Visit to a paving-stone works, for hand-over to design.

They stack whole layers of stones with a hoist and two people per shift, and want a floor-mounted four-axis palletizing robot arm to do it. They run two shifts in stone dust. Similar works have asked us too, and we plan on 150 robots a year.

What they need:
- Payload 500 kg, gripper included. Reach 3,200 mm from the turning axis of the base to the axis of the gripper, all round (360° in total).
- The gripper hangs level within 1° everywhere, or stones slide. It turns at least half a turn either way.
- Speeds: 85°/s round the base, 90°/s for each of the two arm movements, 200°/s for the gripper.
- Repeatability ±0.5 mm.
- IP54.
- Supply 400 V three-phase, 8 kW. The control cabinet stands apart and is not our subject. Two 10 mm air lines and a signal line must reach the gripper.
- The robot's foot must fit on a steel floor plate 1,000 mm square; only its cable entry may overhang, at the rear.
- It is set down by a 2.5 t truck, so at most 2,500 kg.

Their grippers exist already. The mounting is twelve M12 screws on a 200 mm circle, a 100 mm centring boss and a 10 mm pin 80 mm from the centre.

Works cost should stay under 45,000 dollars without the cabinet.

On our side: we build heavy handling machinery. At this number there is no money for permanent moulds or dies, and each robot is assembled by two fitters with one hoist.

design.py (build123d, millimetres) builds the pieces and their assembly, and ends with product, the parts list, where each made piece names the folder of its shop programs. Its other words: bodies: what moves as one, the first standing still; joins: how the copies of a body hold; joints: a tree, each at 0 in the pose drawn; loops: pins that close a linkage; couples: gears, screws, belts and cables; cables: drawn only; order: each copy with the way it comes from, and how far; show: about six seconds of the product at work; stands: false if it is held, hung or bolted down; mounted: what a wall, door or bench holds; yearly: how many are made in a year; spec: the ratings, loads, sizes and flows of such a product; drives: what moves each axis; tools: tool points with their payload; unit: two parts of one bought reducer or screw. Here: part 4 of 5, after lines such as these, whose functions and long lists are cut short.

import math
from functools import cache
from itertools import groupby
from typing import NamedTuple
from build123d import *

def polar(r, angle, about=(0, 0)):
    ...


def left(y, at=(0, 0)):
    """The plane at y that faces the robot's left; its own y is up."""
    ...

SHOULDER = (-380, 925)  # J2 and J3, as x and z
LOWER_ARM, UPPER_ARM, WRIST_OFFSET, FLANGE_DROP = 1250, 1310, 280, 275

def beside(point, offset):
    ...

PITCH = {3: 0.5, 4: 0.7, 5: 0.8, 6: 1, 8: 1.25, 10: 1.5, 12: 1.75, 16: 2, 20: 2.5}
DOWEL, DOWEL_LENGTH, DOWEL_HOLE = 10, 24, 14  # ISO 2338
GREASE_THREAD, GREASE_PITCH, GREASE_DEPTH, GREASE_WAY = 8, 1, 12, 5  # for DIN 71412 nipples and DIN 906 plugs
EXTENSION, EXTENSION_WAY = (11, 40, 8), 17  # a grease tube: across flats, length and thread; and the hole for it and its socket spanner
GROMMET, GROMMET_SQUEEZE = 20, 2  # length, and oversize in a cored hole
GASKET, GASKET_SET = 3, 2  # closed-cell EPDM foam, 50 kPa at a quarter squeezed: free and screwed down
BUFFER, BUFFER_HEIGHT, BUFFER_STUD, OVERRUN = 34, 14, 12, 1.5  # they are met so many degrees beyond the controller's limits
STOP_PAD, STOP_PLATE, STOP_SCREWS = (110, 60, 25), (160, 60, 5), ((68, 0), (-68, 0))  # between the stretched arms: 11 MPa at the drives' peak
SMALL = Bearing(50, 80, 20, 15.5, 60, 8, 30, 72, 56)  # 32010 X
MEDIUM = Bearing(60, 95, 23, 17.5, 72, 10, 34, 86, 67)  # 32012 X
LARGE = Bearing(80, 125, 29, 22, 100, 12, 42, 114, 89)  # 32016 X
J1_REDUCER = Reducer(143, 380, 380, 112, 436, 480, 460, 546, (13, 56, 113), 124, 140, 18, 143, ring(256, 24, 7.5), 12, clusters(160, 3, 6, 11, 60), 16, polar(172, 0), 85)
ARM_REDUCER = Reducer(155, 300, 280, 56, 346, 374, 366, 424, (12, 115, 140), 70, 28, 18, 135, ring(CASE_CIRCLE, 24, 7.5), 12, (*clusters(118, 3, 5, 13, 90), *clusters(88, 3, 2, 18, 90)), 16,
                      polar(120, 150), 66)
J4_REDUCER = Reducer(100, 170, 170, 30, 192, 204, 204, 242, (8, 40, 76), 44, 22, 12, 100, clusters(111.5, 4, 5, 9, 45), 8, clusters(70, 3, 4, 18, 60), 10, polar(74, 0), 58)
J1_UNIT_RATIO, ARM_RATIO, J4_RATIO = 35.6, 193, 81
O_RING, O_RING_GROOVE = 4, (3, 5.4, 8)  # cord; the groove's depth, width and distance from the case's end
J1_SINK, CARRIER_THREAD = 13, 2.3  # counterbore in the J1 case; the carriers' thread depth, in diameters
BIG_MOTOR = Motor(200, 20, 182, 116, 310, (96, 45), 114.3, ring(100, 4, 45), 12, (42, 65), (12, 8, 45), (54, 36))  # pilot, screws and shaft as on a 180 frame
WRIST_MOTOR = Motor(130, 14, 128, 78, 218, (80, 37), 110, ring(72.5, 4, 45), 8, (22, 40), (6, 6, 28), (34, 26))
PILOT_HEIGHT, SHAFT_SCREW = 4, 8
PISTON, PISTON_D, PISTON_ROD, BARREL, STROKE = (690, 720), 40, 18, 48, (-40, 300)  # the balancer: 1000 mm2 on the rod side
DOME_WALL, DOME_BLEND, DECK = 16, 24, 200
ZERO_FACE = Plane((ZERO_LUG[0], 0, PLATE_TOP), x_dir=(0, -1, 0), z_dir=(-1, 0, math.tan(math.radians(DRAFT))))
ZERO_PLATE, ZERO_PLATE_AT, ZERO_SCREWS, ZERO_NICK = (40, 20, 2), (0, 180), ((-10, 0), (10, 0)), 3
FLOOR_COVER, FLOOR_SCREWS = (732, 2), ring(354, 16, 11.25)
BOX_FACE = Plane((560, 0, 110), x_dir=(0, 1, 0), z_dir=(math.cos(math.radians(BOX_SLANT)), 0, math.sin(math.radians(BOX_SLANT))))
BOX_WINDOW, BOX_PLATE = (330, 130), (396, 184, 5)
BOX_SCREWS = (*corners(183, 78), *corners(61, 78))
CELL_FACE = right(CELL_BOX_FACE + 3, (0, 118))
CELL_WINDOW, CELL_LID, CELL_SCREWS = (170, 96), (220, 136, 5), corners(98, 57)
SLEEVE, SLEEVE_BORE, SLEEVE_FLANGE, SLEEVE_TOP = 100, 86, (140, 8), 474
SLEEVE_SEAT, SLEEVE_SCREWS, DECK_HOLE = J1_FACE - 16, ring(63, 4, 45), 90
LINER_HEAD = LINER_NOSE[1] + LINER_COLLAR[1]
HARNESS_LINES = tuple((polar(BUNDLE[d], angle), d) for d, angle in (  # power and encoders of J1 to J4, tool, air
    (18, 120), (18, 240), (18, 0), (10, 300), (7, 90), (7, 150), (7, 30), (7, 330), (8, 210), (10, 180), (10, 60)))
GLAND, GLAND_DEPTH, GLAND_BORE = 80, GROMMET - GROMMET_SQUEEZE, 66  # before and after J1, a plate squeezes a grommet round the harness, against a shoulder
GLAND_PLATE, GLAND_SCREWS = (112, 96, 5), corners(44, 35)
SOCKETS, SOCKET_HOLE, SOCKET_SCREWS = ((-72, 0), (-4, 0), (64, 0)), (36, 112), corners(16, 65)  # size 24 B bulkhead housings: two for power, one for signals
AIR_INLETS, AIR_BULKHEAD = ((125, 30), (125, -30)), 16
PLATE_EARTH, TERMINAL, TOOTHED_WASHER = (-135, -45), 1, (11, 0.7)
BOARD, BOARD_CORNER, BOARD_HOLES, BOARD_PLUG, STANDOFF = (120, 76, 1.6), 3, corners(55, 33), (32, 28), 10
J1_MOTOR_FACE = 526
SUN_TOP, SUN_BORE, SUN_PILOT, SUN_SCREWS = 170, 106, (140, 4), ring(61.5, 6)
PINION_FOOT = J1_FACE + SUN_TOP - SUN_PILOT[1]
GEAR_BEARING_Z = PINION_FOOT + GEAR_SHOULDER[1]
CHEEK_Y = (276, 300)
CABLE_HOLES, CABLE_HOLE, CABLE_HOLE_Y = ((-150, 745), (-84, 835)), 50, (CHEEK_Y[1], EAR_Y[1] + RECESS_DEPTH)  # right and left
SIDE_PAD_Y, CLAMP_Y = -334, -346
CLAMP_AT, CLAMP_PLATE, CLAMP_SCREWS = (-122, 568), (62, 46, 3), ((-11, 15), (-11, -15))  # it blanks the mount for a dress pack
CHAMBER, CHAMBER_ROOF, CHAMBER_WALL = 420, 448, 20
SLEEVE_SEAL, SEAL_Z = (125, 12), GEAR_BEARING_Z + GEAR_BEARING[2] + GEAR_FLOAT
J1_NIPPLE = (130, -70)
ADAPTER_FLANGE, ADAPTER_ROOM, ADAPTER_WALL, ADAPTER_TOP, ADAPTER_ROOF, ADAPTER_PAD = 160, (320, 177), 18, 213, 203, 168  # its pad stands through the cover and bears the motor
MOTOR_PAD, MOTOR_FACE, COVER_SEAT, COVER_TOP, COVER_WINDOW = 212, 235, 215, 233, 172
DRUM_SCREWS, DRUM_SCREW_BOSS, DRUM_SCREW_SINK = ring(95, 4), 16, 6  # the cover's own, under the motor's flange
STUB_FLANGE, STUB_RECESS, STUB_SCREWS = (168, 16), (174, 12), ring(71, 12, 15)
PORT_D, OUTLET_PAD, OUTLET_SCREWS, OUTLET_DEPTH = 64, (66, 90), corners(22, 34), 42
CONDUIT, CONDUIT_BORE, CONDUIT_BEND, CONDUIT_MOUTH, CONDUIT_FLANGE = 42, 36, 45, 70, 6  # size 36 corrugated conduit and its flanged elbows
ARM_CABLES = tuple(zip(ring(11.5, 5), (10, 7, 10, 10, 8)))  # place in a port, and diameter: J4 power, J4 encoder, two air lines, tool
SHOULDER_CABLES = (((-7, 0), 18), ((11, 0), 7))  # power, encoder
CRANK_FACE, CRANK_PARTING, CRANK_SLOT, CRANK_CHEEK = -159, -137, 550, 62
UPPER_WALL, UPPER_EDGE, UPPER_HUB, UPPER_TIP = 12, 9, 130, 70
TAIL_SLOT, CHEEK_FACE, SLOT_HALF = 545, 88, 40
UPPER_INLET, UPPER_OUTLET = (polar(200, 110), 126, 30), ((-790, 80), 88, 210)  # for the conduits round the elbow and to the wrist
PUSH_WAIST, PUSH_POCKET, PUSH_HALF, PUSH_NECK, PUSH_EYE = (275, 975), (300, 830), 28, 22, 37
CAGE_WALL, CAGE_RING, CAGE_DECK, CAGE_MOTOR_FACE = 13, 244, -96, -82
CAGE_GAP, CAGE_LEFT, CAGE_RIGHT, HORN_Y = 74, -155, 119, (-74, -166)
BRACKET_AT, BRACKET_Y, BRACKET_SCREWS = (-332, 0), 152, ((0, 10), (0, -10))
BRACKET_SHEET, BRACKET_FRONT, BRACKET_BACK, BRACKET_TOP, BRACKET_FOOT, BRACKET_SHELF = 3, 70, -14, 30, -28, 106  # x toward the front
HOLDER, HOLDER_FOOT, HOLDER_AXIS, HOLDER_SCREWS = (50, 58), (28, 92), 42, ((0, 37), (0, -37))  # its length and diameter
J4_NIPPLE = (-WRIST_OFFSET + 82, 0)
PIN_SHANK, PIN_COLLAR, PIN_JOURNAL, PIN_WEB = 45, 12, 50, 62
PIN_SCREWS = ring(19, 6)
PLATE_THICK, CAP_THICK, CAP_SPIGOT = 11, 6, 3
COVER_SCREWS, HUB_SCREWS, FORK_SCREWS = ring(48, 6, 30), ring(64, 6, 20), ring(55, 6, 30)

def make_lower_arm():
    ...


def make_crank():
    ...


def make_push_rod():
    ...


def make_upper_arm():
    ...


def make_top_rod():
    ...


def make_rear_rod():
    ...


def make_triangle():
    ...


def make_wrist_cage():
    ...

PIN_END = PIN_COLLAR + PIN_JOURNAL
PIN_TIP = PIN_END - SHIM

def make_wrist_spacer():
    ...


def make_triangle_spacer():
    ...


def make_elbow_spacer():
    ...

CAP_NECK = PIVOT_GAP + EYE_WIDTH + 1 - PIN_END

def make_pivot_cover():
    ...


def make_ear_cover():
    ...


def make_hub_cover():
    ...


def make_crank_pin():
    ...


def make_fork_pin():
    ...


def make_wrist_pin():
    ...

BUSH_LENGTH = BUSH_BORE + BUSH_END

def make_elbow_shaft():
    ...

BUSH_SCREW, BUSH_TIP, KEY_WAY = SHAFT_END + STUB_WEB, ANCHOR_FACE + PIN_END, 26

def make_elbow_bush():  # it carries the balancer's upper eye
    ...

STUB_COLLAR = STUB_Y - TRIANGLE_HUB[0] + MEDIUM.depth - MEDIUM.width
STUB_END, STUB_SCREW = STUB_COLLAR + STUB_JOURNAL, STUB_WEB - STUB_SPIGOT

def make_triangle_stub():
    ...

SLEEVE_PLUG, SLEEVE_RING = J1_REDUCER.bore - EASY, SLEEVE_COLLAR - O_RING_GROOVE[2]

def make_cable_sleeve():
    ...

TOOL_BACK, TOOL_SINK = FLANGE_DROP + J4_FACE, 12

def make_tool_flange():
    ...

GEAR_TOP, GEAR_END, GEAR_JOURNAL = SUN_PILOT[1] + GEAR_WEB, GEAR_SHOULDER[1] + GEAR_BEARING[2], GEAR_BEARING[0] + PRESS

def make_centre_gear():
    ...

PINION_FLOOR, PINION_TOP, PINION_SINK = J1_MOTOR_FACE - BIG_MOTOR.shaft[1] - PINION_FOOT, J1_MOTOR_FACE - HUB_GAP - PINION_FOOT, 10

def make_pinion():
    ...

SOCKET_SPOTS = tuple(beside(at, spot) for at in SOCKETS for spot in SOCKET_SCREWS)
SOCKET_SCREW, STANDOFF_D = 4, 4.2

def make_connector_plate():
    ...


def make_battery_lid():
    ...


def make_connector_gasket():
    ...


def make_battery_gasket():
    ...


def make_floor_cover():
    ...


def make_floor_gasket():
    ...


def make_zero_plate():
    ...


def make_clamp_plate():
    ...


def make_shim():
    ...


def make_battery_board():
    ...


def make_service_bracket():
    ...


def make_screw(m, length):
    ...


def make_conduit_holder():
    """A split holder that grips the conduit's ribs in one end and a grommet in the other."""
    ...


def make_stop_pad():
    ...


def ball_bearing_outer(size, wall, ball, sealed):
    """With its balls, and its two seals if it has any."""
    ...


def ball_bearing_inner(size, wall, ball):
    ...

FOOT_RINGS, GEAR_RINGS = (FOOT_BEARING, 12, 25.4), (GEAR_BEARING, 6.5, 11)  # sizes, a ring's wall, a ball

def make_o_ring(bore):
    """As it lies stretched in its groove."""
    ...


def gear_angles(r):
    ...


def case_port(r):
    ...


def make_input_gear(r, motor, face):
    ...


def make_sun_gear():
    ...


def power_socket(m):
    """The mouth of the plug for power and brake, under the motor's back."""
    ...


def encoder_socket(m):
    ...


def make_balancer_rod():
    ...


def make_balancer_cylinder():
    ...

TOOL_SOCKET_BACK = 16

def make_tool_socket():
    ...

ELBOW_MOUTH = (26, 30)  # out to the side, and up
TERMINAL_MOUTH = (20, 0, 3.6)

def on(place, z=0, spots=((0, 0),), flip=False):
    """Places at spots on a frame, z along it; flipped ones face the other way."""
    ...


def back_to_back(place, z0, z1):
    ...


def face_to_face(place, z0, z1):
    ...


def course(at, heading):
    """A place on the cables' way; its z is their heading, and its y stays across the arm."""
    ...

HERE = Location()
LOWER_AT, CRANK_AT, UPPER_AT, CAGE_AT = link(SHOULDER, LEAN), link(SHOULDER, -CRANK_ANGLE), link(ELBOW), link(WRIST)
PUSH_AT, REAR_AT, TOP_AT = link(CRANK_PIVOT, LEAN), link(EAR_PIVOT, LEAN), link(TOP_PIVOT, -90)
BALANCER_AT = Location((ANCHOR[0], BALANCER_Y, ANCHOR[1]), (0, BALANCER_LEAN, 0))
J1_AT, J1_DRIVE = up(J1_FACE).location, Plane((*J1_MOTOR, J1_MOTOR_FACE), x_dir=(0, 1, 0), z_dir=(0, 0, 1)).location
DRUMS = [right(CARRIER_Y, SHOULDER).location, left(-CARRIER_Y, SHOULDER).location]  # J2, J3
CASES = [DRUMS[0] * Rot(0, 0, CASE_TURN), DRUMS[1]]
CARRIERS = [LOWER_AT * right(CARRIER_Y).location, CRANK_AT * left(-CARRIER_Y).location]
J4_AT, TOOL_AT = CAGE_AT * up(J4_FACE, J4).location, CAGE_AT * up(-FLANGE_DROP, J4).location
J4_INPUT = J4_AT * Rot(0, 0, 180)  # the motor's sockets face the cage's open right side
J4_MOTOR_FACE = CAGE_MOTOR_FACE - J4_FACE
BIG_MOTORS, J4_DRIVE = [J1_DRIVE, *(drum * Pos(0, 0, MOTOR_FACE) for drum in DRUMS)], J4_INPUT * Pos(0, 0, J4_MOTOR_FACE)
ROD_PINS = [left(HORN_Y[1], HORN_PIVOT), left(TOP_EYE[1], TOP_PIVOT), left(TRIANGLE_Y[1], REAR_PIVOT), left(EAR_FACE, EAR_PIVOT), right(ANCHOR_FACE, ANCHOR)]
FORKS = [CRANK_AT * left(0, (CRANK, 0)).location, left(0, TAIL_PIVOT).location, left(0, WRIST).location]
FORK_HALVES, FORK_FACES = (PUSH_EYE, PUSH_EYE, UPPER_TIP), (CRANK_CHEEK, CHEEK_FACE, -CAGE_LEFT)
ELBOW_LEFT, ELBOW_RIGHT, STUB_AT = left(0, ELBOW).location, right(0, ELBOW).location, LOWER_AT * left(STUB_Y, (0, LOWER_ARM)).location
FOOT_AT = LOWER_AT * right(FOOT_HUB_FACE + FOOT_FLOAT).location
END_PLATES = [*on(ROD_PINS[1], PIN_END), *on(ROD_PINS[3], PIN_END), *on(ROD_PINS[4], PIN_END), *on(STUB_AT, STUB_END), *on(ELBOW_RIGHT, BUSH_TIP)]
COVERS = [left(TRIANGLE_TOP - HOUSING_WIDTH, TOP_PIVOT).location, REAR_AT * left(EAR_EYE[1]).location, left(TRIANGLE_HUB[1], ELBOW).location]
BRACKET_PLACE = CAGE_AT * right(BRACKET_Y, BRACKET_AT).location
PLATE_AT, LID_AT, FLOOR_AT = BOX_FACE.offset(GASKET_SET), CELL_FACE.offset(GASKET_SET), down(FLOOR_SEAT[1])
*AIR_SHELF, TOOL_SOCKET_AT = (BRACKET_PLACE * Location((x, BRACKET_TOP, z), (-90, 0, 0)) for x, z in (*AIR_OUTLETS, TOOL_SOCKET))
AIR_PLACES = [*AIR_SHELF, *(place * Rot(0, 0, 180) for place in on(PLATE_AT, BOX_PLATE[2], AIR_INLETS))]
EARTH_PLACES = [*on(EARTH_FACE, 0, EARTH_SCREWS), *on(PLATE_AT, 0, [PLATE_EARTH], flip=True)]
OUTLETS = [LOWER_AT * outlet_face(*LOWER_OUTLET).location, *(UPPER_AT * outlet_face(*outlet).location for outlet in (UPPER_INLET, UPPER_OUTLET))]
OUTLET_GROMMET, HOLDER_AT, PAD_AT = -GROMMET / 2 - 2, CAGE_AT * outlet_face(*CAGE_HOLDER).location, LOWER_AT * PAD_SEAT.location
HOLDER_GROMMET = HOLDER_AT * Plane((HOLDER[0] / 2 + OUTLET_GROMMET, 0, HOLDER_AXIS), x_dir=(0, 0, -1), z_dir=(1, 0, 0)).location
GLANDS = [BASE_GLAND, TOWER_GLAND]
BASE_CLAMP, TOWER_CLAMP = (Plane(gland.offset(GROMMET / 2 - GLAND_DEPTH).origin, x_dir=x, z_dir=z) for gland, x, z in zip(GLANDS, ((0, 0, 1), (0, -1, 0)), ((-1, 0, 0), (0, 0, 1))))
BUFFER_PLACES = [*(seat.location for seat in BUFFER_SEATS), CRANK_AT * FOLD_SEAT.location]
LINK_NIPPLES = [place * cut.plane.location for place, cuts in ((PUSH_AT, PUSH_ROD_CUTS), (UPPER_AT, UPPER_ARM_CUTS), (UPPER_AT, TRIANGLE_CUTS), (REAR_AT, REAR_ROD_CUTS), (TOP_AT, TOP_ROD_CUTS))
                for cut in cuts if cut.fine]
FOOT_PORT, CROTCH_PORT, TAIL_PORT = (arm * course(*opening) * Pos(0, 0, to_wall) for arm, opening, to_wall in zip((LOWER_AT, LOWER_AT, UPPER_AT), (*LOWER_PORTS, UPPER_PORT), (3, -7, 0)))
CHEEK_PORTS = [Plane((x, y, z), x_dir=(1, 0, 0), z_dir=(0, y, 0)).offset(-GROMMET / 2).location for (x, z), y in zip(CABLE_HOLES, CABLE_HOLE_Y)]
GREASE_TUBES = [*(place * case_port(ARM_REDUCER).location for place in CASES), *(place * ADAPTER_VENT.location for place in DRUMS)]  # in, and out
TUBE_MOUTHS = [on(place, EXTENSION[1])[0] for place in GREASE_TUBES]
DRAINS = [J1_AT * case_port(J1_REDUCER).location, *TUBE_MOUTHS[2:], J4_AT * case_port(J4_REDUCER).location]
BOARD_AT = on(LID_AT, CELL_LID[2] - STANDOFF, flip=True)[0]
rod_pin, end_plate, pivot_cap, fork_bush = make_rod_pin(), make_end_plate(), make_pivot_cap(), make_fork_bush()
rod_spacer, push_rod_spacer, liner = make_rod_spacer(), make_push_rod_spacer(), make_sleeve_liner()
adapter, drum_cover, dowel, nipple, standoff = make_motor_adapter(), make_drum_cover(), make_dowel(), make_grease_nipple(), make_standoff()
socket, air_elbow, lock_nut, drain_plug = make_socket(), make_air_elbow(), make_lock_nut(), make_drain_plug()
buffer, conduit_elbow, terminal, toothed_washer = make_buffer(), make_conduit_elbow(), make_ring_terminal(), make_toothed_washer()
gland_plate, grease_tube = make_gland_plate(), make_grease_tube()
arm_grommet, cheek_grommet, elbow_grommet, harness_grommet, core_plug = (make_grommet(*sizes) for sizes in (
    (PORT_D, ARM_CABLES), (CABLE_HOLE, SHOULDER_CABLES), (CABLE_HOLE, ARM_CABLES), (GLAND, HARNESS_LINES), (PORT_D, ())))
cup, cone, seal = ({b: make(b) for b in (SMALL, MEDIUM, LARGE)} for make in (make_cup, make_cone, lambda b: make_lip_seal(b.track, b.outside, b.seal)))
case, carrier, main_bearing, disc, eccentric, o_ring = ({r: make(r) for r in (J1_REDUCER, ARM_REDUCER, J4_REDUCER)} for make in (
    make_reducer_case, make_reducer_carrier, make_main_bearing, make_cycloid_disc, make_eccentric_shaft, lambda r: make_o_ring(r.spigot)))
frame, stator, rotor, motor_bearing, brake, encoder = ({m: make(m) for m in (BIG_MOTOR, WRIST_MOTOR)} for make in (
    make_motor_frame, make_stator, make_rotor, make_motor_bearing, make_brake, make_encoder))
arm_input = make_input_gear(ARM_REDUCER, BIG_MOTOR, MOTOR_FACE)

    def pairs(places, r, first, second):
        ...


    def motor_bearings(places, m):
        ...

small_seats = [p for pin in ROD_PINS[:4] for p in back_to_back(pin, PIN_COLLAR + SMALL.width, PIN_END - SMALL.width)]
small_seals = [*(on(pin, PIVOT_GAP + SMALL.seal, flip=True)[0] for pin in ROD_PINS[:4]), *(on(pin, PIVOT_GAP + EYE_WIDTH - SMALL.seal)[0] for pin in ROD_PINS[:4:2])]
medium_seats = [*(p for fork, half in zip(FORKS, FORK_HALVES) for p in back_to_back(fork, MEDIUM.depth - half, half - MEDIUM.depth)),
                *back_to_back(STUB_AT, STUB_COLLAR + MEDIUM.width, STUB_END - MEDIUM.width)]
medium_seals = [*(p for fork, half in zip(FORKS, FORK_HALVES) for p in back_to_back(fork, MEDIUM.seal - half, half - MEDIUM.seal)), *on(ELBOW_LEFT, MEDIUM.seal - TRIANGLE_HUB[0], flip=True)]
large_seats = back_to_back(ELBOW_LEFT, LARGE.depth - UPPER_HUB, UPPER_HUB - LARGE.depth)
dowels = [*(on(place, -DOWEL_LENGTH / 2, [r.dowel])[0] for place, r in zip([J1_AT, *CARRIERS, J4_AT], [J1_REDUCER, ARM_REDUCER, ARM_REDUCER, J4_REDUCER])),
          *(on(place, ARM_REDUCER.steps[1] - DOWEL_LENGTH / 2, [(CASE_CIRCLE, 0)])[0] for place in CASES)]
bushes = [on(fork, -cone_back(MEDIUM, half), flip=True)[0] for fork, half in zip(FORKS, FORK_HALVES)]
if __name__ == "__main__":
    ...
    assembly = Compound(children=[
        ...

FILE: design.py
        LOWER_AT * make_lower_arm(),  # Lower arm-1
        CRANK_AT * make_crank(),  # Crank-1
        PUSH_AT * make_push_rod(),  # Push rod-1
        UPPER_AT * make_upper_arm(),  # Upper arm-1
        UPPER_AT * make_triangle(),  # Triangle-1
        REAR_AT * make_rear_rod(),  # Rear rod-1
        TOP_AT * make_top_rod(),  # Top rod-1
        CAGE_AT * make_wrist_cage(),  # Wrist cage-1
        TOOL_AT * make_tool_flange(),  # Tool flange-1
        *[place * adapter for place in DRUMS],  # Motor adapter
        *[place * drum_cover for place in DRUMS],  # Drum cover
        Pos(0, 0, SLEEVE_SEAT) * make_cable_sleeve(),  # Cable sleeve-1
        *[p * liner for p in face_to_face(HERE, SLEEVE_SEAT - LINER_HEAD, SLEEVE_TOP + LINER_HEAD)],  # Sleeve liner
        *[gland.location * gland_plate for gland in GLANDS],  # Gland plate
        Pos(0, 0, PINION_FOOT) * make_centre_gear(),  # Centre gear-1
        J1_DRIVE * Pos(0, 0, PINION_FOOT - J1_MOTOR_FACE) * make_pinion(),  # Pinion-1
        *[pin.location * rod_pin for pin in ROD_PINS],  # Rod pin
        *[place * end_plate for place in END_PLATES],  # End plate
        *[on(pin, PIN_END)[0] * pivot_cap for pin in ROD_PINS[:4:2]],  # Pivot cap
        COVERS[0] * make_pivot_cover(),  # Pivot cover-1
        COVERS[1] * make_ear_cover(),  # Ear cover-1
        COVERS[2] * make_hub_cover(),  # Hub cover-1
        on(FORKS[0], CRANK_CHEEK)[0] * make_crank_pin(),  # Crank pin-1
        on(FORKS[1], CHEEK_FACE)[0] * make_fork_pin(),  # Fork pin-1
        on(FORKS[2], -CAGE_LEFT)[0] * make_wrist_pin(),  # Wrist pin-1
        *[place * fork_bush for place in bushes],  # Fork bush
        on(ROD_PINS[4], PIN_TIP)[0] * make_shim(),  # Shim-1
        *[on(pin, PIN_COLLAR + SMALL.width)[0] * rod_spacer for pin in ROD_PINS[:4]],  # Rod spacer
        *[on(fork, MEDIUM.depth - PUSH_EYE)[0] * push_rod_spacer for fork in FORKS[:2]],  # Push rod spacer
        on(FORKS[2], MEDIUM.depth - UPPER_TIP)[0] * make_wrist_spacer(),  # Wrist spacer-1
        on(STUB_AT, STUB_COLLAR + MEDIUM.width)[0] * make_triangle_spacer(),  # Triangle spacer-1
        on(ELBOW_LEFT, LARGE.depth - UPPER_HUB)[0] * make_elbow_spacer(),  # Elbow spacer-1
        ELBOW_RIGHT * make_elbow_shaft(),  # Elbow shaft-1
        ELBOW_RIGHT * make_elbow_bush(),  # Elbow bush-1
        STUB_AT * make_triangle_stub(),  # Triangle stub-1
        PLATE_AT.location * make_connector_plate(),  # Connector plate-1
        BOX_FACE.location * make_connector_gasket(),  # Connector gasket-1
        LID_AT.location * make_battery_lid(),  # Battery lid-1
        CELL_FACE.location * make_battery_gasket(),  # Battery gasket-1
        on(FLOOR_AT, GASKET_SET)[0] * make_floor_cover(),  # Floor cover-1
        FLOOR_AT.location * make_floor_gasket(),  # Floor gasket-1
        on(ZERO_FACE, 0, [ZERO_PLATE_AT])[0] * make_zero_plate(),  # Zero plate-1
        BOARD_AT * make_battery_board(),  # Battery board-1
        left(CLAMP_Y, CLAMP_AT).location * make_clamp_plate(),  # Clamp plate-1
        BRACKET_PLACE * make_service_bracket(),  # Service bracket-1

        J1_AT * case[J1_REDUCER],  # J1 case-1
        J1_AT * carrier[J1_REDUCER],  # J1 carrier-1
        J1_AT * make_sun_gear(),  # J1 sun gear-1
        *[p * main_bearing[J1_REDUCER] for p in pairs([J1_AT], J1_REDUCER, 0.1503, 0.7003)],  # J1 main bearing
        *[p * disc[J1_REDUCER] for p in pairs([J1_AT], J1_REDUCER, 0.305, 0.505)],  # J1 cycloid disc
        *[p * eccentric[J1_REDUCER] for p in on(J1_AT, 0, gear_angles(J1_REDUCER))],  # J1 eccentric shaft
        *[p * case[ARM_REDUCER] for p in CASES],  # Shoulder case
        *[p * carrier[ARM_REDUCER] for p in CARRIERS],  # Shoulder carrier
        *[p * arm_input for p in DRUMS],  # Shoulder input gear
        *[p * main_bearing[ARM_REDUCER] for p in pairs(CARRIERS, ARM_REDUCER, 0.1503, 0.7003)],  # Shoulder main bearing
        *[p * disc[ARM_REDUCER] for p in pairs(CARRIERS, ARM_REDUCER, 0.305, 0.505)],  # Shoulder cycloid disc
        *[p * eccentric[ARM_REDUCER] for place in CARRIERS for p in on(place, 0, gear_angles(ARM_REDUCER))],  # Shoulder eccentric shaft
        J4_AT * case[J4_REDUCER],  # J4 case-1
        J4_AT * carrier[J4_REDUCER],  # J4 carrier-1
        J4_INPUT * make_input_gear(J4_REDUCER, WRIST_MOTOR, J4_MOTOR_FACE),  # J4 input gear-1
        *[p * main_bearing[J4_REDUCER] for p in pairs([J4_AT], J4_REDUCER, 0.1503, 0.7003)],  # J4 main bearing
        *[p * disc[J4_REDUCER] for p in pairs([J4_AT], J4_REDUCER, 0.305, 0.505)],  # J4 cycloid disc
        *[p * eccentric[J4_REDUCER] for p in on(J4_AT, 0, gear_angles(J4_REDUCER))],  # J4 eccentric shaft
        *[p * frame[BIG_MOTOR] for p in BIG_MOTORS],  # Motor frame
        *[p * stator[BIG_MOTOR] for p in BIG_MOTORS],  # Motor stator
        *[p * rotor[BIG_MOTOR] for p in BIG_MOTORS],  # Motor rotor
        *[p * motor_bearing[BIG_MOTOR] for p in motor_bearings(BIG_MOTORS, BIG_MOTOR)],  # Motor bearing
        *[p * brake[BIG_MOTOR] for p in BIG_MOTORS],  # Motor brake
        *[p * encoder[BIG_MOTOR] for p in BIG_MOTORS],  # Motor encoder
        J4_DRIVE * frame[WRIST_MOTOR],  # Wrist motor frame-1
        J4_DRIVE * stator[WRIST_MOTOR],  # Wrist motor stator-1
        J4_DRIVE * rotor[WRIST_MOTOR],  # Wrist motor rotor-1
        *[p * motor_bearing[WRIST_MOTOR] for p in motor_bearings([J4_DRIVE], WRIST_MOTOR)],  # Wrist motor bearing
        J4_DRIVE * brake[WRIST_MOTOR],  # Wrist motor brake-1
        J4_DRIVE * encoder[WRIST_MOTOR],  # Wrist motor encoder-1
        BALANCER_AT * make_balancer_rod(),  # Balancer rod-1
        BALANCER_AT * make_balancer_cylinder(),  # Balancer cylinder-1

        *[p * cup[SMALL] for p in small_seats],  # Small cup
        *[p * cone[SMALL] for p in small_seats],  # Small cone
        *[p * seal[SMALL] for p in small_seals],  # Small seal
        *[p * cup[MEDIUM] for p in medium_seats],  # Medium cup
        *[p * cone[MEDIUM] for p in medium_seats],  # Medium cone
        *[p * seal[MEDIUM] for p in medium_seals],  # Medium seal
        *[p * cup[LARGE] for p in large_seats],  # Large cup
        *[p * cone[LARGE] for p in large_seats],  # Large cone
        *[p * seal[LARGE] for p in [*back_to_back(ELBOW_LEFT, LARGE.seal - UPPER_HUB, UPPER_HUB - LARGE.seal), *on(HERE, SEAL_Z + SLEEVE_SEAL[1], flip=True)]],  # Large seal
        FOOT_AT * ball_bearing_outer(*FOOT_RINGS, sealed=True),  # Foot bearing outer-1
        FOOT_AT * ball_bearing_inner(*FOOT_RINGS),  # Foot bearing inner-1
        Pos(0, 0, GEAR_BEARING_Z) * ball_bearing_outer(*GEAR_RINGS, sealed=False),  # Gear bearing outer-1
        Pos(0, 0, GEAR_BEARING_Z) * ball_bearing_inner(*GEAR_RINGS),  # Gear bearing inner-1
        on(J1_AT, J1_REDUCER.length - O_RING_GROOVE[2])[0] * o_ring[J1_REDUCER],  # J1 O-ring-1
        *[on(place, ARM_REDUCER.length - O_RING_GROOVE[2])[0] * o_ring[ARM_REDUCER] for place in DRUMS],  # Shoulder O-ring
        on(J4_AT, J4_REDUCER.length - O_RING_GROOVE[2])[0] * o_ring[J4_REDUCER],  # J4 O-ring-1
        Pos(0, 0, SLEEVE_SEAT + SLEEVE_RING) * make_o_ring(J1_REDUCER.bore),  # Sleeve O-ring-1
        FOOT_PORT * arm_grommet,  # Arm grommet-1
        *[p * cheek_grommet for p in CHEEK_PORTS],  # Turret grommet
        *[p * elbow_grommet for p in [*(on(place, OUTLET_GROMMET, flip=k == 1)[0] for k, place in enumerate(OUTLETS)), HOLDER_GROMMET]],  # Elbow grommet
        *[place * conduit_elbow for place in OUTLETS],  # Conduit elbow
        HOLDER_AT * make_conduit_holder(),  # Conduit holder-1
        *[place.location * harness_grommet for place in (BASE_CLAMP, TOWER_CLAMP)],  # Harness grommet
        *[p * core_plug for p in (CROTCH_PORT, TAIL_PORT)],  # Core plug
        *[p * buffer for p in BUFFER_PLACES],  # Buffer
        PAD_AT * make_stop_pad(),  # Stop pad-1
        *[p * grease_tube for p in GREASE_TUBES],  # Grease tube
        *[p * drain_plug for p in DRAINS],  # Drain plug
        *[p * dowel for p in dowels],  # Dowel
        *[p * nipple for p in [*on(HERE, CHAMBER_ROOF + CHAMBER_WALL, [J1_NIPPLE]), *on(CAGE_AT, CAGE_DECK, [J4_NIPPLE]), *TUBE_MOUTHS[:2], *LINK_NIPPLES]],  # Grease nipple
        *[p * socket for p in on(PLATE_AT, BOX_PLATE[2], SOCKETS[:2])],  # Harness socket
        on(PLATE_AT, BOX_PLATE[2], SOCKETS[2:])[0] * socket,  # Signal socket-1
        TOOL_SOCKET_AT * make_tool_socket(),  # Tool socket-1
        *[p * air_elbow for p in AIR_PLACES],  # Air elbow
        *[on(p, -sheet, flip=True)[0] * lock_nut for p, sheet in zip([*AIR_PLACES, TOOL_SOCKET_AT], 2 * [BRACKET_SHEET] + 2 * [BOX_PLATE[2]] + [BRACKET_SHEET])],  # Lock nut
        *[p * standoff for p in on(LID_AT, CELL_LID[2], BOARD_HOLES, flip=True)],  # Standoff

        *[p * make_screw(16, 60) for p in on(HERE, DECK, J1_REDUCER.carrier_holes, flip=True)],  # J1 carrier screw
        *[p * make_screw(12, 65) for p in on(J1_AT, J1_REDUCER.steps[1] + J1_SINK, J1_REDUCER.case_holes, flip=True)],  # J1 case screw
        *[p * make_screw(8, 30) for p in on(HERE, PINION_FOOT + GEAR_TOP, SUN_SCREWS)],  # Gear screw
        *[p * make_screw(6, 20) for p in on(HERE, SLEEVE_SEAT + SLEEVE_FLANGE[1], SLEEVE_SCREWS)],  # Sleeve screw
        on(J1_DRIVE, PINION_FOOT + PINION_SINK - J1_MOTOR_FACE, flip=True)[0] * make_screw(8, 70),  # Pinion screw-1
        *[p * make_screw(12, 40) for p in on(J1_DRIVE, BIG_MOTOR.plate, BIG_MOTOR.screws)],  # J1 motor screw
        *[p * make_screw(16, 180) for place in CARRIERS for p in on(place, ARM_REDUCER.length, ARM_REDUCER.carrier_holes)],  # Shoulder carrier screw
        *[p * make_screw(12, 70) for place in DRUMS for p in on(place, ADAPTER_FLANGE, ARM_REDUCER.case_holes)],  # Shoulder case screw
        *[p * make_screw(12, 40) for place in BIG_MOTORS[1:] for p in on(place, BIG_MOTOR.plate, BIG_MOTOR.screws)],  # Shoulder motor screw
        *[p * make_screw(5, 20) for place in DRUMS for p in on(place, COVER_TOP - DRUM_SCREW_SINK, DRUM_SCREWS)],  # Drum screw
        *[on(place, ARM_REDUCER.gear_floor, flip=True)[0] * make_screw(8, 50) for place in DRUMS],  # Shoulder input screw
        *[p * make_screw(8, 50) for p in on(J4_AT, J4_REDUCER.steps[1], J4_REDUCER.case_holes, flip=True)],  # J4 case screw
        *[p * make_screw(10, 35) for p in on(TOOL_AT, TOOL_SINK, J4_REDUCER.carrier_holes, flip=True)],  # Flange screw
        *[p * make_screw(8, 30) for p in on(J4_DRIVE, WRIST_MOTOR.plate, WRIST_MOTOR.screws)],  # J4 motor screw
        on(J4_AT, J4_REDUCER.gear_floor, flip=True)[0] * make_screw(8, 40),  # J4 input screw-1
        *[on(pin, -PIN_WEB, flip=True)[0] * make_screw(16, 45) for pin in ROD_PINS],  # Pin screw
        *[on(place, BUSH_LENGTH)[0] * make_screw(16, 45) for place in bushes],  # Bush screw
        *[p * make_screw(16, 70) for p in [*on(STUB_AT, STUB_SCREW), *on(ELBOW_RIGHT, BUSH_SCREW)]],  # Elbow screw
        *[p * make_screw(10, 35) for p in on(STUB_AT, STUB_FLANGE[1], STUB_SCREWS)],  # Stub screw
        *[p * make_screw(6, 25) for place in END_PLATES for p in on(place, PLATE_THICK, PIN_SCREWS)],  # End plate screw
        *[p * make_screw(6, 30) for pin in ROD_PINS[:4:2] for p in on(pin, PIN_END + CAP_NECK + CAP_THICK, PIN_SCREWS)],  # Cap screw
        *[p * make_screw(5, 16) for place, spots in zip(COVERS, (COVER_SCREWS, COVER_SCREWS, HUB_SCREWS)) for p in on(place, CAP_THICK, spots)],  # Cover screw
        *[p * make_screw(5, 16) for fork, face in zip(FORKS, FORK_FACES) for p in on(fork, face + CAP_THICK, FORK_SCREWS)],  # Fork pin screw
        *[p * make_screw(6, 16) for p in [*on(PLATE_AT, BOX_PLATE[2], BOX_SCREWS), *on(LID_AT, CELL_LID[2], CELL_SCREWS), *on(BRACKET_PLACE, BRACKET_SHEET, BRACKET_SCREWS)]],  # Plate screw
        *[p * make_screw(6, 12) for p in on(left(CLAMP_Y, CLAMP_AT), CLAMP_PLATE[2], CLAMP_SCREWS)],  # Clamp screw
        *[p * make_screw(SOCKET_SCREW, 10) for p in on(PLATE_AT, BOX_PLATE[2] + 5, SOCKET_SPOTS)],  # Socket screw

        *[p * make_screw(5, 12) for p in on(FLOOR_AT, GASKET_SET + FLOOR_COVER[1], FLOOR_SCREWS)],  # Floor screw
        *[p * make_screw(5, 10) for p in on(ZERO_FACE, ZERO_PLATE[2], [beside(ZERO_PLATE_AT, spot) for spot in ZERO_SCREWS])],  # Zero screw
        *[p * make_screw(5, 16) for place in OUTLETS for p in on(place, CONDUIT_FLANGE, OUTLET_SCREWS)],  # Conduit screw
        *[p * make_screw(6, 16) for p in on(HOLDER_AT, CONDUIT_FLANGE, HOLDER_SCREWS)],  # Holder screw
        *[p * make_screw(6, 16) for gland in GLANDS for p in on(gland, GLAND_PLATE[2], GLAND_SCREWS)],  # Gland screw
        *[p * make_screw(8, 16) for p in on(PAD_AT, STOP_PLATE[2], STOP_SCREWS)],  # Pad screw
        *[on(place, TOOTHED_WASHER[1] + TERMINAL)[0] * make_screw(6, 10) for place in EARTH_PLACES],  # Earth screw
        *[place * toothed_washer for place in EARTH_PLACES],  # Toothed washer
        *[on(place, TOOTHED_WASHER[1])[0] * terminal for place in EARTH_PLACES],  # Ring terminal
        *[p * make_screw(3, 6) for p in on(BOARD_AT, BOARD[2], BOARD_HOLES)],  # Board screw
    ])


# ================================================================ the product
YELLOW, BLACK, DARK, STEEL = "#f2b21d paint", "#2b2b2e paint", "#45464a paint", "ground steel"
IRON, SHAFT_STEEL, GEAR_STEEL, BAR = "ductile iron", "alloy steel 42CrMo4", "case-hardening steel 16MnCr5", "steel C45"  # EN-GJS-500-7; 42CrMo4 as quenched and tempered bar
SLEEVE_STEEL, SHEET, SHIM_STEEL, ACETAL, GASKET_RUBBER = "structural steel S355", "mild steel S235", "steel DC01", "acetal (POM)", "foam"
X, Y, Z = ([float(k == n) for k in range(3)] for n in range(3))
FRONT, LEFT, BELOW = ([-v for v in axis] for axis in (X, Y, Z))


def made(name, material, finish):
    return {name: {"folder": name.lower().replace(" ", "_"), "material": material, "finish": finish}}


def unit(bought, parts):
    """The parts of one bought unit: name, grams, finish and, where screws go in, threads."""
    return {name: {"bought": bought, "grams": grams, "finish": finish, **({"threads": threads[0]} if threads else {})} for name, grams, finish, *threads in parts}


def threads(m, z0, z1, spots=((0, 0),), male=False, pitch=None):
    return [{"male": male, "d": m, "pitch": pitch or PITCH[m], "from": [*spot, z0], "to": [*spot, z1]} for spot in spots]


def copies(name, first=1, last=None, step=1):
    return [f"{name}-{k}" for k in range(first, (last or first) + 1, step)]


def nth(name, k, each):
    """The k-th set of copies."""
    return copies(name, (k - 1) * each + 1, k * each)


def point(place, x=0, y=0, z=0):
    frame = place.location if isinstance(place, Plane) else place
    return [round(v, 2) for v in (frame * Location((x, y, z))).position]


def way(place, x=0, y=0, z=1):
    return [round(b - a, 3) / 100 for a, b in zip(point(place), point(place, 100 * x, 100 * y, 100 * z))]


def reducer_parts(prefix, r, grams):
    tapped_holes = [] if r is ARM_REDUCER else [threads(r.carrier_screw, 0, CARRIER_THREAD * r.carrier_screw, r.carrier_holes)]
    grease_port = [{"male": False, "d": GREASE_THREAD, "pitch": GREASE_PITCH, "from": point(case_port(r)), "to": point(case_port(r), z=-GREASE_DEPTH)}]
    return [(f"{prefix} case", grams[0], YELLOW, grease_port), (f"{prefix} carrier", grams[1], YELLOW, *tapped_holes), (f"{prefix} main bearing", grams[2], STEEL),
            (f"{prefix} cycloid disc", grams[3], STEEL), (f"{prefix} eccentric shaft", grams[4], STEEL)]


def motor_parts(prefix, m, grams):
    return [(f"{prefix} frame", grams[0], BLACK), (f"{prefix} stator", grams[1], "copper"), (f"{prefix} rotor", grams[2], STEEL, threads(SHAFT_SCREW, -m.shaft[1], 22 - m.shaft[1])),
            (f"{prefix} bearing", grams[3], STEEL), (f"{prefix} brake", grams[4], "zinc steel"), (f"{prefix} encoder", grams[5], "green plastic")]


def taper_bearing(size, name, b, cup_grams, cone_grams):
    return {**unit(f"taper roller bearing {name}, {b.bore} x {b.outside} x {b.width}", [(f"{size} cup", cup_grams, STEEL), (f"{size} cone", cone_grams, STEEL)]),
            f"{size} seal": {"bought": f"rotary shaft seal {b.track} x {b.outside} x {b.seal}, type A, nbr", "material": "rubber NBR", "finish": "black rubber", "grams": round(b.outside * b.seal / 15)}}


def rubber(name, bought, grams):
    return {name: {"bought": bought, "material": "rubber NBR", "finish": "black rubber", "grams": grams}}


def reducer_inside(prefix, k=1):
    return [*nth(f"{prefix} carrier", k, 1), *nth(f"{prefix} main bearing", k, 2), *nth(f"{prefix} cycloid disc", k, 2), *nth(f"{prefix} eccentric shaft", k, 3)]


def motor_case(prefix, k=1):
    return [*(f"{prefix} {part}-{k}" for part in ("frame", "stator", "brake", "encoder")), *nth(f"{prefix} bearing", k, 2)]


def put(what, source, travel):
    return {"put": [what] if isinstance(what, str) else what, "from": source, "travel": travel}


def group(name, first, *steps):
    return {"group": name, "steps": [{"put": [first] if isinstance(first, str) else first}, *steps]}


def bearing_pair(size, first, spacer, seals):
    """Two bearings, the spacer between them and their seals go into a link from its right and its left."""
    right_one, left_one = (put([f"{size} cup-{k}", f"{size} cone-{k}"], side, 90) for k, side in ((first, Y), (first + 1, LEFT)))
    return [right_one, put(spacer, LEFT, 260), left_one, *(put(f"{size} seal-{k}", side, 30) for k, side in zip(seals, (Y, LEFT)))]


def link_nipples(*numbers):
    return [put(f"Grease nipple-{k}", way(LINK_NIPPLES[k - 5]), 12) for k in numbers]


def buffers(*numbers):
    return [put(f"Buffer-{k}", way(BUFFER_PLACES[k - 1]), 20) for k in numbers]


def conduit_steps(k):
    return [put(f"Elbow grommet-{k}", Y, 40), put(f"Conduit elbow-{k}", Y, 30), put(nth("Conduit screw", k, 4), Y, 30)]


def gland_steps(k, travel):
    return [put(what, way(GLANDS[k - 1]), travel) for what in (f"Harness grommet-{k}", f"Gland plate-{k}", nth("Gland screw", k, 4))]


def grease_steps(k):
    """A shoulder reducer's two tubes, with the nipple and the plug."""
    return [put(what, way(GREASE_TUBES[n - 1]), travel) for n, end in ((k, f"Grease nipple-{k + 2}"), (k + 2, f"Drain plug-{k + 1}")) for what, travel in ((f"Grease tube-{n}", 80), (end, 30))]


def fork_steps(k, pin):
    return [put(pin, LEFT, 300), put(nth("Fork pin screw", k, 6), LEFT, 30), put(f"Fork bush-{k}", Y, 90), put(f"Bush screw-{k}", Y, 70)]


def shoulder_steps(k, side):
    inward = [-v for v in side]
    return [put(f"Dowel-{k + 4}", side, 300),
            group(f"shoulder reducer {k}", [f"Shoulder case-{k}", *reducer_inside("Shoulder", k)], put(f"Dowel-{k + 1}", inward, 30), put(f"Shoulder O-ring-{k}", side, 30)),
            put(f"@shoulder reducer {k}", side, 260), put(nth("Shoulder carrier screw", k, CARRIER_SCREWS), side, 260),
            put(f"Motor adapter-{k}", side, 150), put(nth("Shoulder case screw", k, 24), side, 170), *grease_steps(k), put(f"Drum cover-{k}", side, 80), put(nth("Drum screw", k, 4), side, 40),
            group(f"shoulder motor {k}", [*motor_case("Motor", k + 1), f"Motor rotor-{k + 1}"], put(f"Shoulder input gear-{k}", inward, 80), put(f"Shoulder input screw-{k}", inward, 70)),
            put(f"@shoulder motor {k}", side, 140), put(nth("Shoulder motor screw", k, 4), side, 380)]


def hinge(name, fixed, moving, at, y=0, **more):
    return {"name": name, "type": "hinge", "on": fixed, "moves": moving, "at": [at[0], y, at[1]], "axis": LEFT, **more}


def spindle(name, fixed, moving, place, **more):
    return {"name": name, "type": "hinge", "on": fixed, "moves": moving, "at": point(place), "axis": Z, **more}


def pin(first, second, at, y=0):
    return {"between": [first, second], "at": [at[0], y, at[1]], "axis": LEFT}


def pressed(host, *guests):
    return [[guest, host, "press"] for guest in guests]


# Screws are class 12.9 and go in with threadlocker, which also seals their threads; the faces round each grease room get flange sealant. Neither is drawn
# The zinc-plated earth screws go in dry, over toothed washers on bare metal. Each shoulder carrier's screws hold 36 kN m by friction 0.15.
SCREWS = {"J1 carrier": (16, 60), "J1 case": (12, 65), "Gear": (8, 30), "Sleeve": (6, 20), "Pinion": (8, 70), "J1 motor": (12, 40), "Shoulder carrier": (16, 180), "Shoulder case": (12, 70),
          "Shoulder motor": (12, 40), "Shoulder input": (8, 50), "J4 case": (8, 50), "Flange": (10, 35), "J4 motor": (8, 30), "J4 input": (8, 40), "Pin": (16, 45), "Bush": (16, 45),
          "Elbow": (16, 70), "Stub": (10, 35), "End plate": (6, 25), "Cap": (6, 30), "Cover": (5, 16), "Fork pin": (5, 16), "Plate": (6, 16), "Clamp": (6, 12), "Socket": (SOCKET_SCREW, 10), "Board": (3, 6),
          "Earth": (6, 10), "Drum": (5, 20), "Floor": (5, 12), "Zero": (5, 10), "Conduit": (5, 16), "Holder": (6, 16), "Gland": (6, 16), "Pad": (8, 16)}
SCREW_FINISH = {**dict.fromkeys(("J4 case", "Stub", "Cap", "Cover", "Fork pin", "Zero"), YELLOW), "Earth": "zinc steel"}
CARRIER_SCREWS = len(ARM_REDUCER.carrier_holes)


def lead(body, place, at, heading):
    return [body, point(place, *at), way(place, *heading)]


def into(body, place, socket):
    """A cable's end in a motor's socket."""
    mouth = place * socket.location
    return [body, point(mouth), way(mouth, z=-1)]


def through(body, place, spot):
    """Straight through a grommet."""
    return [lead(body, place, (*spot, end * GROMMET / 2), Z) for end in (-1, 1)]


def backward(run):
    return [[body, at, [-v for v in heading]] for body, at, heading in run[::-1]]


def trunk(k, inlet, depth=16):
    """From the connector plate through the base's gland, loose round the dome's floor, up the sleeve and through the turret's gland. k is its place in the bundle."""
    spot = HARNESS_LINES[k][0]
    loop = [lead("base", Plane((x, y, z), x_dir=Z, z_dir=(*polar(1, angle), 0)), (*spot, 0), Z) for x, y, z, angle in BASE_LOOP]
    return [lead("base", PLATE_AT, (*inlet, -depth), BELOW), *through("base", BASE_CLAMP, spot), *loop,
            lead("base", TOWER_CLAMP, (*spot, DECK - TOWER_CLAMP.origin.Z), Z), *through("turret", TOWER_CLAMP, spot)]


def to_shoulder(k, socket, spot):
    """Through the grommet in the turret's side and round to the motor's underside."""
    (x, z), side, shift = CABLE_HOLES[k], (1, -1)[k], spot[0]
    mouth = into("turret", BIG_MOTORS[k + 1], socket)
    inside = ([["turret", [-85, 30 + shift, 636 + shift], [-0.7, 0.15, 0.7]], ["turret", [x + shift, 140, 715], [0, 0.92, 0.39]]] if side > 0 else
              [["turret", [x / 2 + shift, -110, 680], [-0.2, -0.5, 0.84]], ["turret", [x + shift, -CHEEK_Y[0] + 20, z], LEFT]])
    return [*inside, *through("turret", CHEEK_PORTS[k], spot), ["turret", [x + shift - 22, side * 400, z - 14], [-0.5, side * 0.8, -0.33]],
            ["turret", [SHOULDER[0] + 85, mouth[1][1] - side * 35, 695], [-0.88, side * 0.47, 0]], mouth]


def round_the_bend(body, place, a, b):
    """Out through a grommet and the conduit's elbow over it."""
    height = CONDUIT_FLANGE + CONDUIT_BEND - a
    return [lead(body, place, (a, b, OUTLET_GROMMET - GROMMET / 2), Z), lead(body, place, (a, b, CONDUIT_FLANGE), Z), *(lead(body, place, (x, b, height), X) for x in (CONDUIT_BEND, CONDUIT_MOUTH))]


def run(body, place, rows, spot):
    """Along rows of x, y, z and heading."""
    return [lead(body, place * course((x, y, z), (polar(1, angle)[0], 0, polar(1, angle)[1])), (*spot, 0), Z) for x, y, z, angle in rows]


def round_the_elbow(a=0, b=0):
    """From one conduit elbow to the other."""
    loop = [spot for body, place, row in zip(("lower arm", "upper arm"), (LOWER_AT, UPPER_AT), ELBOW_LOOP) for spot in run(body, place, [row], (b, -a))]
    return [*round_the_bend("lower arm", OUTLETS[0], a, b), *loop, *backward(round_the_bend("upper arm", OUTLETS[1], a, -b))]


def over_the_wrist(a=0, b=0):
    """From the upper arm's outlet to the holder on the cage, and through its grommet."""
    return [*round_the_bend("upper arm", OUTLETS[2], a, b), lead("wrist", HOLDER_AT, (-HOLDER[0] / 2, b, HOLDER_AXIS - a), X), *through("wrist", HOLDER_GROMMET, (a, b))]


def up_the_arm(k):
    """A slack loop in the turret, then inside both arms to the wrist; conduits take it round the elbow and over the wrist's pivot."""
    a, b = spot = ARM_CABLES[k][0]
    turned_spot = polar(b, 180 - UPPER_OUTLET[2], polar(a, 90 - UPPER_OUTLET[2]))
    return [*run("turret", HERE, SHOULDER_LOOP, spot), *through("lower arm", FOOT_PORT, spot), *run("lower arm", LOWER_AT, LOWER_RUN, spot), *round_the_elbow(a, b),
            *run("upper arm", UPPER_AT, UPPER_RUN[:1], spot), *run("upper arm", UPPER_AT, UPPER_RUN[1:], turned_spot), *over_the_wrist(a, b)]


def to_wrist_motor(socket, plug, *rows):
    """Up the cage's open side, and straight for the length of its plug."""
    return [*(lead("wrist", CAGE_AT, *row) for row in rows), lead("wrist", J4_DRIVE * socket.location, (0, 0, plug), BELOW), into("wrist", J4_DRIVE, socket)]


def to_air_outlet(k):
    """Into the elbow on the wrist's bracket; the gripper's hose leaves it downward."""
    return [lead("wrist", AIR_PLACES[k], (-ELBOW_MOUTH[0], 0, ELBOW_MOUTH[1]), X)]


def to_tool_socket():
    return [lead("wrist", CAGE_AT, (-240, 172, -34), (-0.4, 0.2, 0.9)), lead("wrist", TOOL_SOCKET_AT, (-50, 0, TOOL_SOCKET_BACK + 60), X), lead("wrist", TOOL_SOCKET_AT, (0, 0, TOOL_SOCKET_BACK), BELOW)]


def to_earth(k):
    return lead("base", on(EARTH_PLACES[k], TOOTHED_WASHER[1])[0], TERMINAL_MOUTH, FRONT)


def cable(d, *runs, finish="black rubber"):
    return {"d": d, "finish": finish, "through": [spot for run in runs for spot in run]}


def line(k, inlet, *runs):
    return cable(HARNESS_LINES[k][1], trunk(k, *inlet), *runs)


# Electrics. The cabinet stands apart; its three cables end at the sockets on the base, which are coded against each other.
# Harness sockets 1 and 2, power: four servo drives, 3 x 400 V; 30 A rated to each of J1, J2 and J3, 60 A peak to J1 and 75 A to J2 and J3, 10 A and 30 A to J4, on 100 A contacts; socket 1 takes J3 and J4, socket 2 J1 and J2.
#   J1, J2, J3 motors: 4G10 + 2 x 1.5 cables, 18 across, 36 A in the bundle; J4 motor: 4G1.5 + 2 x 1 cable, 10 across. The pair in each is its brake: 24 V, 1.3 A (J4 0.8 A), from the drive's brake output.
#   Protective earth: a core to each motor, a 10 mm2 wire to the first earth screw in the base, and another from the second to the connector plate.
# Signal socket: 5 V, 0.25 A and a serial pair from each drive to its absolute encoder, one 7 mm screened cable an axis; 24 V, 2 A and ten signals, in an 8 mm cable, to the tool socket at the wrist.
# Battery board: two 3.6 V lithium cells, 0.3 mA, one 8-core lead to the signal socket, where it is bridged to the battery pair of each encoder cable.
# Stop: the two-channel stop circuit in the cabinet opens the drives' contactors and the brakes' supply; springs apply the brakes. Air: two 10 mm lines, 6 bar, to the wrist.
BASE_LOOP = ((208, 97, 90, 115), (-40, 226, 45, 190), (-230, 0, 40, 270), (-230, -140, 40, 270), (-115, -255, 45, 0), (0, -140, 60, 90))  # 1.8 m between the glands: 100 degrees of twist a metre
SHOULDER_LOOP = ((-90, 0, 605, 180), (-165, 0, 550, 245), (-240, 0, 505, 180), (-310, 0, 580, 80), (-235, 0, 750, 85))
LOWER_RUN, UPPER_RUN = ((-110, 0, 220, 85), (-60, 50, 740, 90)), ((-190, 0, 185, 180), (-700, -20, 85, 187))
ELBOW_LOOP = ((251, 240, LOWER_ARM - 103, 65), (282, 195, 118, 112))  # 1050 of conduit, clamped at both ends: it bends to R138 at the least and stays 185 off the elbow's axis
POWER = [beside(at, (0, y)) for at in SOCKETS[:2] for y in (-22, 22)]
SIGNAL = [beside(SOCKETS[2], (0, y)) for y in (-45, -27, -9, 9, 27, 45)]
J1_POWER, J1_SIGNAL = (into("turret", J1_DRIVE, socket(BIG_MOTOR)) for socket in (power_socket, encoder_socket))
CABLES = [
    line(0, [POWER[3]], [["turret", [115, 40, 632], [0.7, 0.55, 0.45]], ["turret", [215, 142, 730], [0, 0.3, 1]], J1_POWER]),
    line(1, [POWER[2]], to_shoulder(0, power_socket(BIG_MOTOR), SHOULDER_CABLES[0][0])),
    line(2, [POWER[1]], to_shoulder(1, power_socket(BIG_MOTOR), SHOULDER_CABLES[0][0])),
    line(3, [POWER[0]], up_the_arm(0), to_wrist_motor(power_socket(WRIST_MOTOR), 75, ((-228, 164, -8), (0.2, 0.2, 1)), ((-222, 222, 96), (-0.7, 0.4, 0.6)))),
    line(4, [SIGNAL[3]], [["turret", [120, 70, 690], [0.3, 0.3, 0.9]], ["turret", [135, 112, 830], [-0.4, 0.3, 0.86]], J1_SIGNAL]),
    line(5, [SIGNAL[1]], to_shoulder(0, encoder_socket(BIG_MOTOR), SHOULDER_CABLES[1][0])),
    line(6, [SIGNAL[4]], to_shoulder(1, encoder_socket(BIG_MOTOR), SHOULDER_CABLES[1][0])),
    line(7, [SIGNAL[5]], up_the_arm(1), to_wrist_motor(encoder_socket(WRIST_MOTOR), 55, ((-210, 172, -14), (0.1, 0.3, 1)), ((-240, 160, 140), (-0.7, -0.3, 0.6)))),
    line(8, [SIGNAL[2]], up_the_arm(4), to_tool_socket()),
    line(9, [AIR_INLETS[1], 26], up_the_arm(2), to_air_outlet(0)),
    line(10, [AIR_INLETS[0], 26], up_the_arm(3), to_air_outlet(1)),
    cable(CONDUIT, round_the_elbow()[3:-3], finish="black plastic"),
    cable(CONDUIT, over_the_wrist()[3:-2], finish="black plastic"),  # 610 long, clamped at both ends: it bends to R150 at the least
    cable(6, [lead("base", PLATE_AT, (*beside(SOCKETS[0], (0, 45)), -16), BELOW), to_earth(0)], finish="green rubber"),
    cable(6, backward([to_earth(1)]), [lead("base", PLATE_AT, (-91, -30, -24), (0, -0.6, 0.8)), to_earth(2)], finish="green rubber"),
    cable(6, [lead("base", BOARD_AT, (*BOARD_PLUG, BOARD[2] + 7), Z), ["base", [90, 230, 150], [0.7, -0.7, 0]], ["base", [390, 110, 150], X], lead("base", PLATE_AT, (*SIGNAL[0], -16), Z)], finish="grey rubber")]

product = {
    "name": "Four-axis palletizing robot, 500 kg, 3200 mm",
    "yearly": 150,
    "pieces": {
        **{name: entry for casting in ("Base", "Turret", "Lower arm", "Crank", "Push rod", "Upper arm", "Triangle", "Rear rod", "Top rod", "Wrist cage", "Motor adapter", "Drum cover")
           for name, entry in made(casting, IRON, YELLOW).items()},
        **made("Tool flange", BAR, "blackened steel"), **made("Cable sleeve", SLEEVE_STEEL, "blackened steel"),
        **made("Centre gear", GEAR_STEEL, STEEL), **made("Pinion", GEAR_STEEL, STEEL),
        **made("Rod pin", SHAFT_STEEL, STEEL), **made("Crank pin", SHAFT_STEEL, YELLOW), **made("Fork pin", SHAFT_STEEL, YELLOW), **made("Wrist pin", SHAFT_STEEL, YELLOW), **made("Fork bush", SHAFT_STEEL, STEEL),
        **made("Elbow shaft", SHAFT_STEEL, STEEL), **made("Elbow bush", SHAFT_STEEL, YELLOW), **made("Triangle stub", SHAFT_STEEL, YELLOW),
        **made("End plate", BAR, "blackened steel"), **made("Pivot cap", BAR, YELLOW), **made("Pivot cover", BAR, YELLOW), **made("Ear cover", BAR, YELLOW), **made("Hub cover", BAR, YELLOW),
        **made("Connector plate", SHEET, YELLOW), **made("Battery lid", SHEET, YELLOW), **made("Clamp plate", SHEET, DARK), **made("Service bracket", SHEET, BLACK),
        **made("Gland plate", SHEET, BLACK), **made("Shim", SHIM_STEEL, "steel"), **made("Battery board", "FR4", "green plastic"),
        **{name: entry for pivot in ("Rod", "Push rod", "Wrist", "Triangle", "Elbow") for name, entry in made(f"{pivot} spacer", SLEEVE_STEEL, STEEL).items()},
        **made("Sleeve liner", ACETAL, "white plastic"), **made("Floor cover", SHEET, YELLOW), **made("Zero plate", SHEET, YELLOW),
        **made("Floor gasket", GASKET_RUBBER, "black rubber"), **made("Connector gasket", GASKET_RUBBER, "black rubber"), **made("Battery gasket", GASKET_RUBBER, "black rubber"),
        **unit(f"hollow cycloidal reducer, 7000 N m, ratio {J1_UNIT_RATIO}", [*reducer_parts("J1", J1_REDUCER, (59400, 74000, 5300, 20100, 3400)),
                                                                          ("J1 sun gear", 1900, STEEL, threads(8, SUN_TOP, SUN_TOP - 16, SUN_SCREWS))]),
        **unit(f"cycloidal reducer, 9000 N m, ratio {ARM_RATIO}", [*reducer_parts("Shoulder", ARM_REDUCER, (28900, 43000, 3400, 14400, 2700)), ("Shoulder input gear", 1200, STEEL)]),
        **unit(f"cycloidal reducer, 1600 N m, ratio {J4_RATIO}", [*reducer_parts("J4", J4_REDUCER, (6900, 11400, 520, 2700, 610)), ("J4 input gear", 290, STEEL)]),
        **unit("AC servo motor 400 V 9 kW, 57 N m, 3000 rpm at most, with 24 V brake of 90 N m and absolute encoder", motor_parts("Motor", BIG_MOTOR, (14000, 14400, 9900, 500, 5700, 180))),
        **unit("AC servo motor 400 V 3 kW, 19 N m, 3000 rpm at most, with 24 V brake and absolute encoder", motor_parts("Wrist motor", WRIST_MOTOR, (4500, 4000, 2700, 160, 1500, 120))),
        **unit(f"hydropneumatic balancing cylinder with accumulator and gauge, pulls 25 kN at 250 bar, {STROKE[1] - STROKE[0]} stroke", [("Balancer rod", 3900, BLACK), ("Balancer cylinder", 19000, BLACK)]),
        **taper_bearing("Small", "32010 X", SMALL, 130, 240), **taper_bearing("Medium", "32012 X", MEDIUM, 200, 380), **taper_bearing("Large", "32016 X", LARGE, 430, 840),
        **unit("sealed ball bearing 6220-2RS C3, 100 x 180 x 34", [("Foot bearing outer", 2250, STEEL), ("Foot bearing inner", 900, STEEL)]),
        **unit("ball bearing 61830, 150 x 190 x 20", [("Gear bearing outer", 750, STEEL), ("Gear bearing inner", 450, STEEL)]),
        **{f"{name} O-ring": {"bought": f"ORING {bore}x{O_RING}", "material": "rubber NBR"} for name, bore in (("J1", 450), ("Shoulder", 355), ("J4", 195), ("Sleeve", 104))},
        **rubber("Arm grommet", f"slit cable grommet for a {PORT_D} mm hole, grips five cables", 75), **rubber("Turret grommet", f"slit cable grommet for a {CABLE_HOLE} mm hole, grips two cables", 45),
        **rubber("Elbow grommet", f"slit cable grommet for a {CABLE_HOLE} mm hole, grips five cables", 42), **rubber("Core plug", f"blind grommet for a {PORT_D} mm hole", 80),
        **rubber("Harness grommet", f"slit cable grommet for a {GLAND} mm hole, grips eleven cables", 90),
        **unit("flanged elbow for size 36 corrugated conduit, split, polyamide", [("Conduit elbow", 130, "black plastic")]),
        **unit("holder for size 36 corrugated conduit, with a seat for a grommet, split, polyamide", [("Conduit holder", 100, "black plastic")]),
        **unit(f"polyurethane stop pad {STOP_PAD[0]} x {STOP_PAD[1]} x {STOP_PAD[2]} on a steel plate", [("Stop pad", 520, "#e0a52a plastic")]),
        **unit(f"polyurethane stop buffer {BUFFER} x {BUFFER_HEIGHT} with M8 stud", [("Buffer", 30, "#e0a52a plastic", threads(8, 0, -BUFFER_STUD, male=True))]),
        "Dowel": {"bought": f"ISO2338 {DOWEL}x{DOWEL_LENGTH}"},
        "Standoff": {"bought": f"STANDOFF M3x{STANDOFF}"},
        **unit("grease nipple M8x1, DIN 71412 A, straight", [("Grease nipple", 4.4, "zinc steel", threads(GREASE_THREAD, -5.5, 0, male=True, pitch=GREASE_PITCH))]),
        **unit(f"grease nipple extension M8x1, male and female, {EXTENSION[1]} long", [("Grease tube", 28, "zinc steel", [
            *threads(GREASE_THREAD, -EXTENSION[2], 0, male=True, pitch=GREASE_PITCH), *threads(GREASE_THREAD, EXTENSION[1], EXTENSION[1] - EXTENSION[2] - 2, pitch=GREASE_PITCH)])]),
        **unit("taper screw plug DIN906 M8x1, steel, hexagon socket 4", [("Drain plug", 2, YELLOW, threads(GREASE_THREAD, 0, -8, male=True, pitch=GREASE_PITCH))]),
        **unit("heavy-duty connector 24 B, bulkhead housing with coded insert, 6 x 100 A 690 V and 6 x 16 A, IP65", [("Harness socket", 380, "grey paint")]),
        **unit("heavy-duty connector 24 B, bulkhead housing with 64-pole insert, gold contacts 10 A, IP65", [("Signal socket", 260, "grey paint")]),
        **unit("panel socket M16, 12 poles, 60 V 3 A, IP67", [("Tool socket", 35, "nickel", threads(AIR_BULKHEAD, -20, 0, male=True, pitch=1))]),
        **unit("bulkhead push-in elbow M16 for 10 mm tube", [("Air elbow", 60, "nickel", threads(AIR_BULKHEAD, -22, 0, male=True, pitch=1))]),
        **unit("ring terminal M6 for 10 mm2, DIN 46234, bare", [("Ring terminal", 3, "tin")]), **unit("toothed lock washer M6, DIN 6798 A", [("Toothed washer", 0.4, "zinc steel")]),
        **unit("lock nut M16x1", [("Lock nut", 7, "nickel", threads(AIR_BULKHEAD, 0, 6, pitch=1))]),
        **{f"{use} screw": {"bought": f"ISO4762 M{m}x{length}", "finish": SCREW_FINISH.get(use, "blackened steel")} for use, (m, length) in SCREWS.items()}},
    "bodies": {
        "base": ["Base-1"],
        "turret": ["Turret-1", "J1 case-1", "J1 O-ring-1", *nth("J1 case screw", 1, 24), "Large seal-3", "Grease nipple-1", *nth("Grease nipple", 2, 2), *motor_case("Motor", 1), *motor_case("Motor", 2), *motor_case("Motor", 3),
                   *nth("J1 motor screw", 1, 4), *(copy for name in ("Shoulder case", "Motor adapter", "Drum cover", "Clamp screw") for copy in nth(name, 1, 2)), *nth("Shoulder O-ring", 1, 2),
                   *nth("Shoulder case screw", 1, 48), *nth("Shoulder motor screw", 1, 8), *nth("Drum screw", 1, 8), *copies("Dowel", 5, 6), *copies("Rod pin", 4, 5), *copies("Pin screw", 4, 5), *copies("End plate", 2, 3),
                   *copies("End plate screw", 7, 18), *nth("Small cone", 4, 2), "Rod spacer-4", "Shim-1", *nth("Drain plug", 1, 3), *nth("Turret grommet", 1, 2), "Clamp plate-1",
                   "Gear bearing outer-1", "Harness grommet-2", "Gland plate-2", *nth("Gland screw", 2, 4), *nth("Grease tube", 1, 4), *nth("Buffer", 1, 4)],
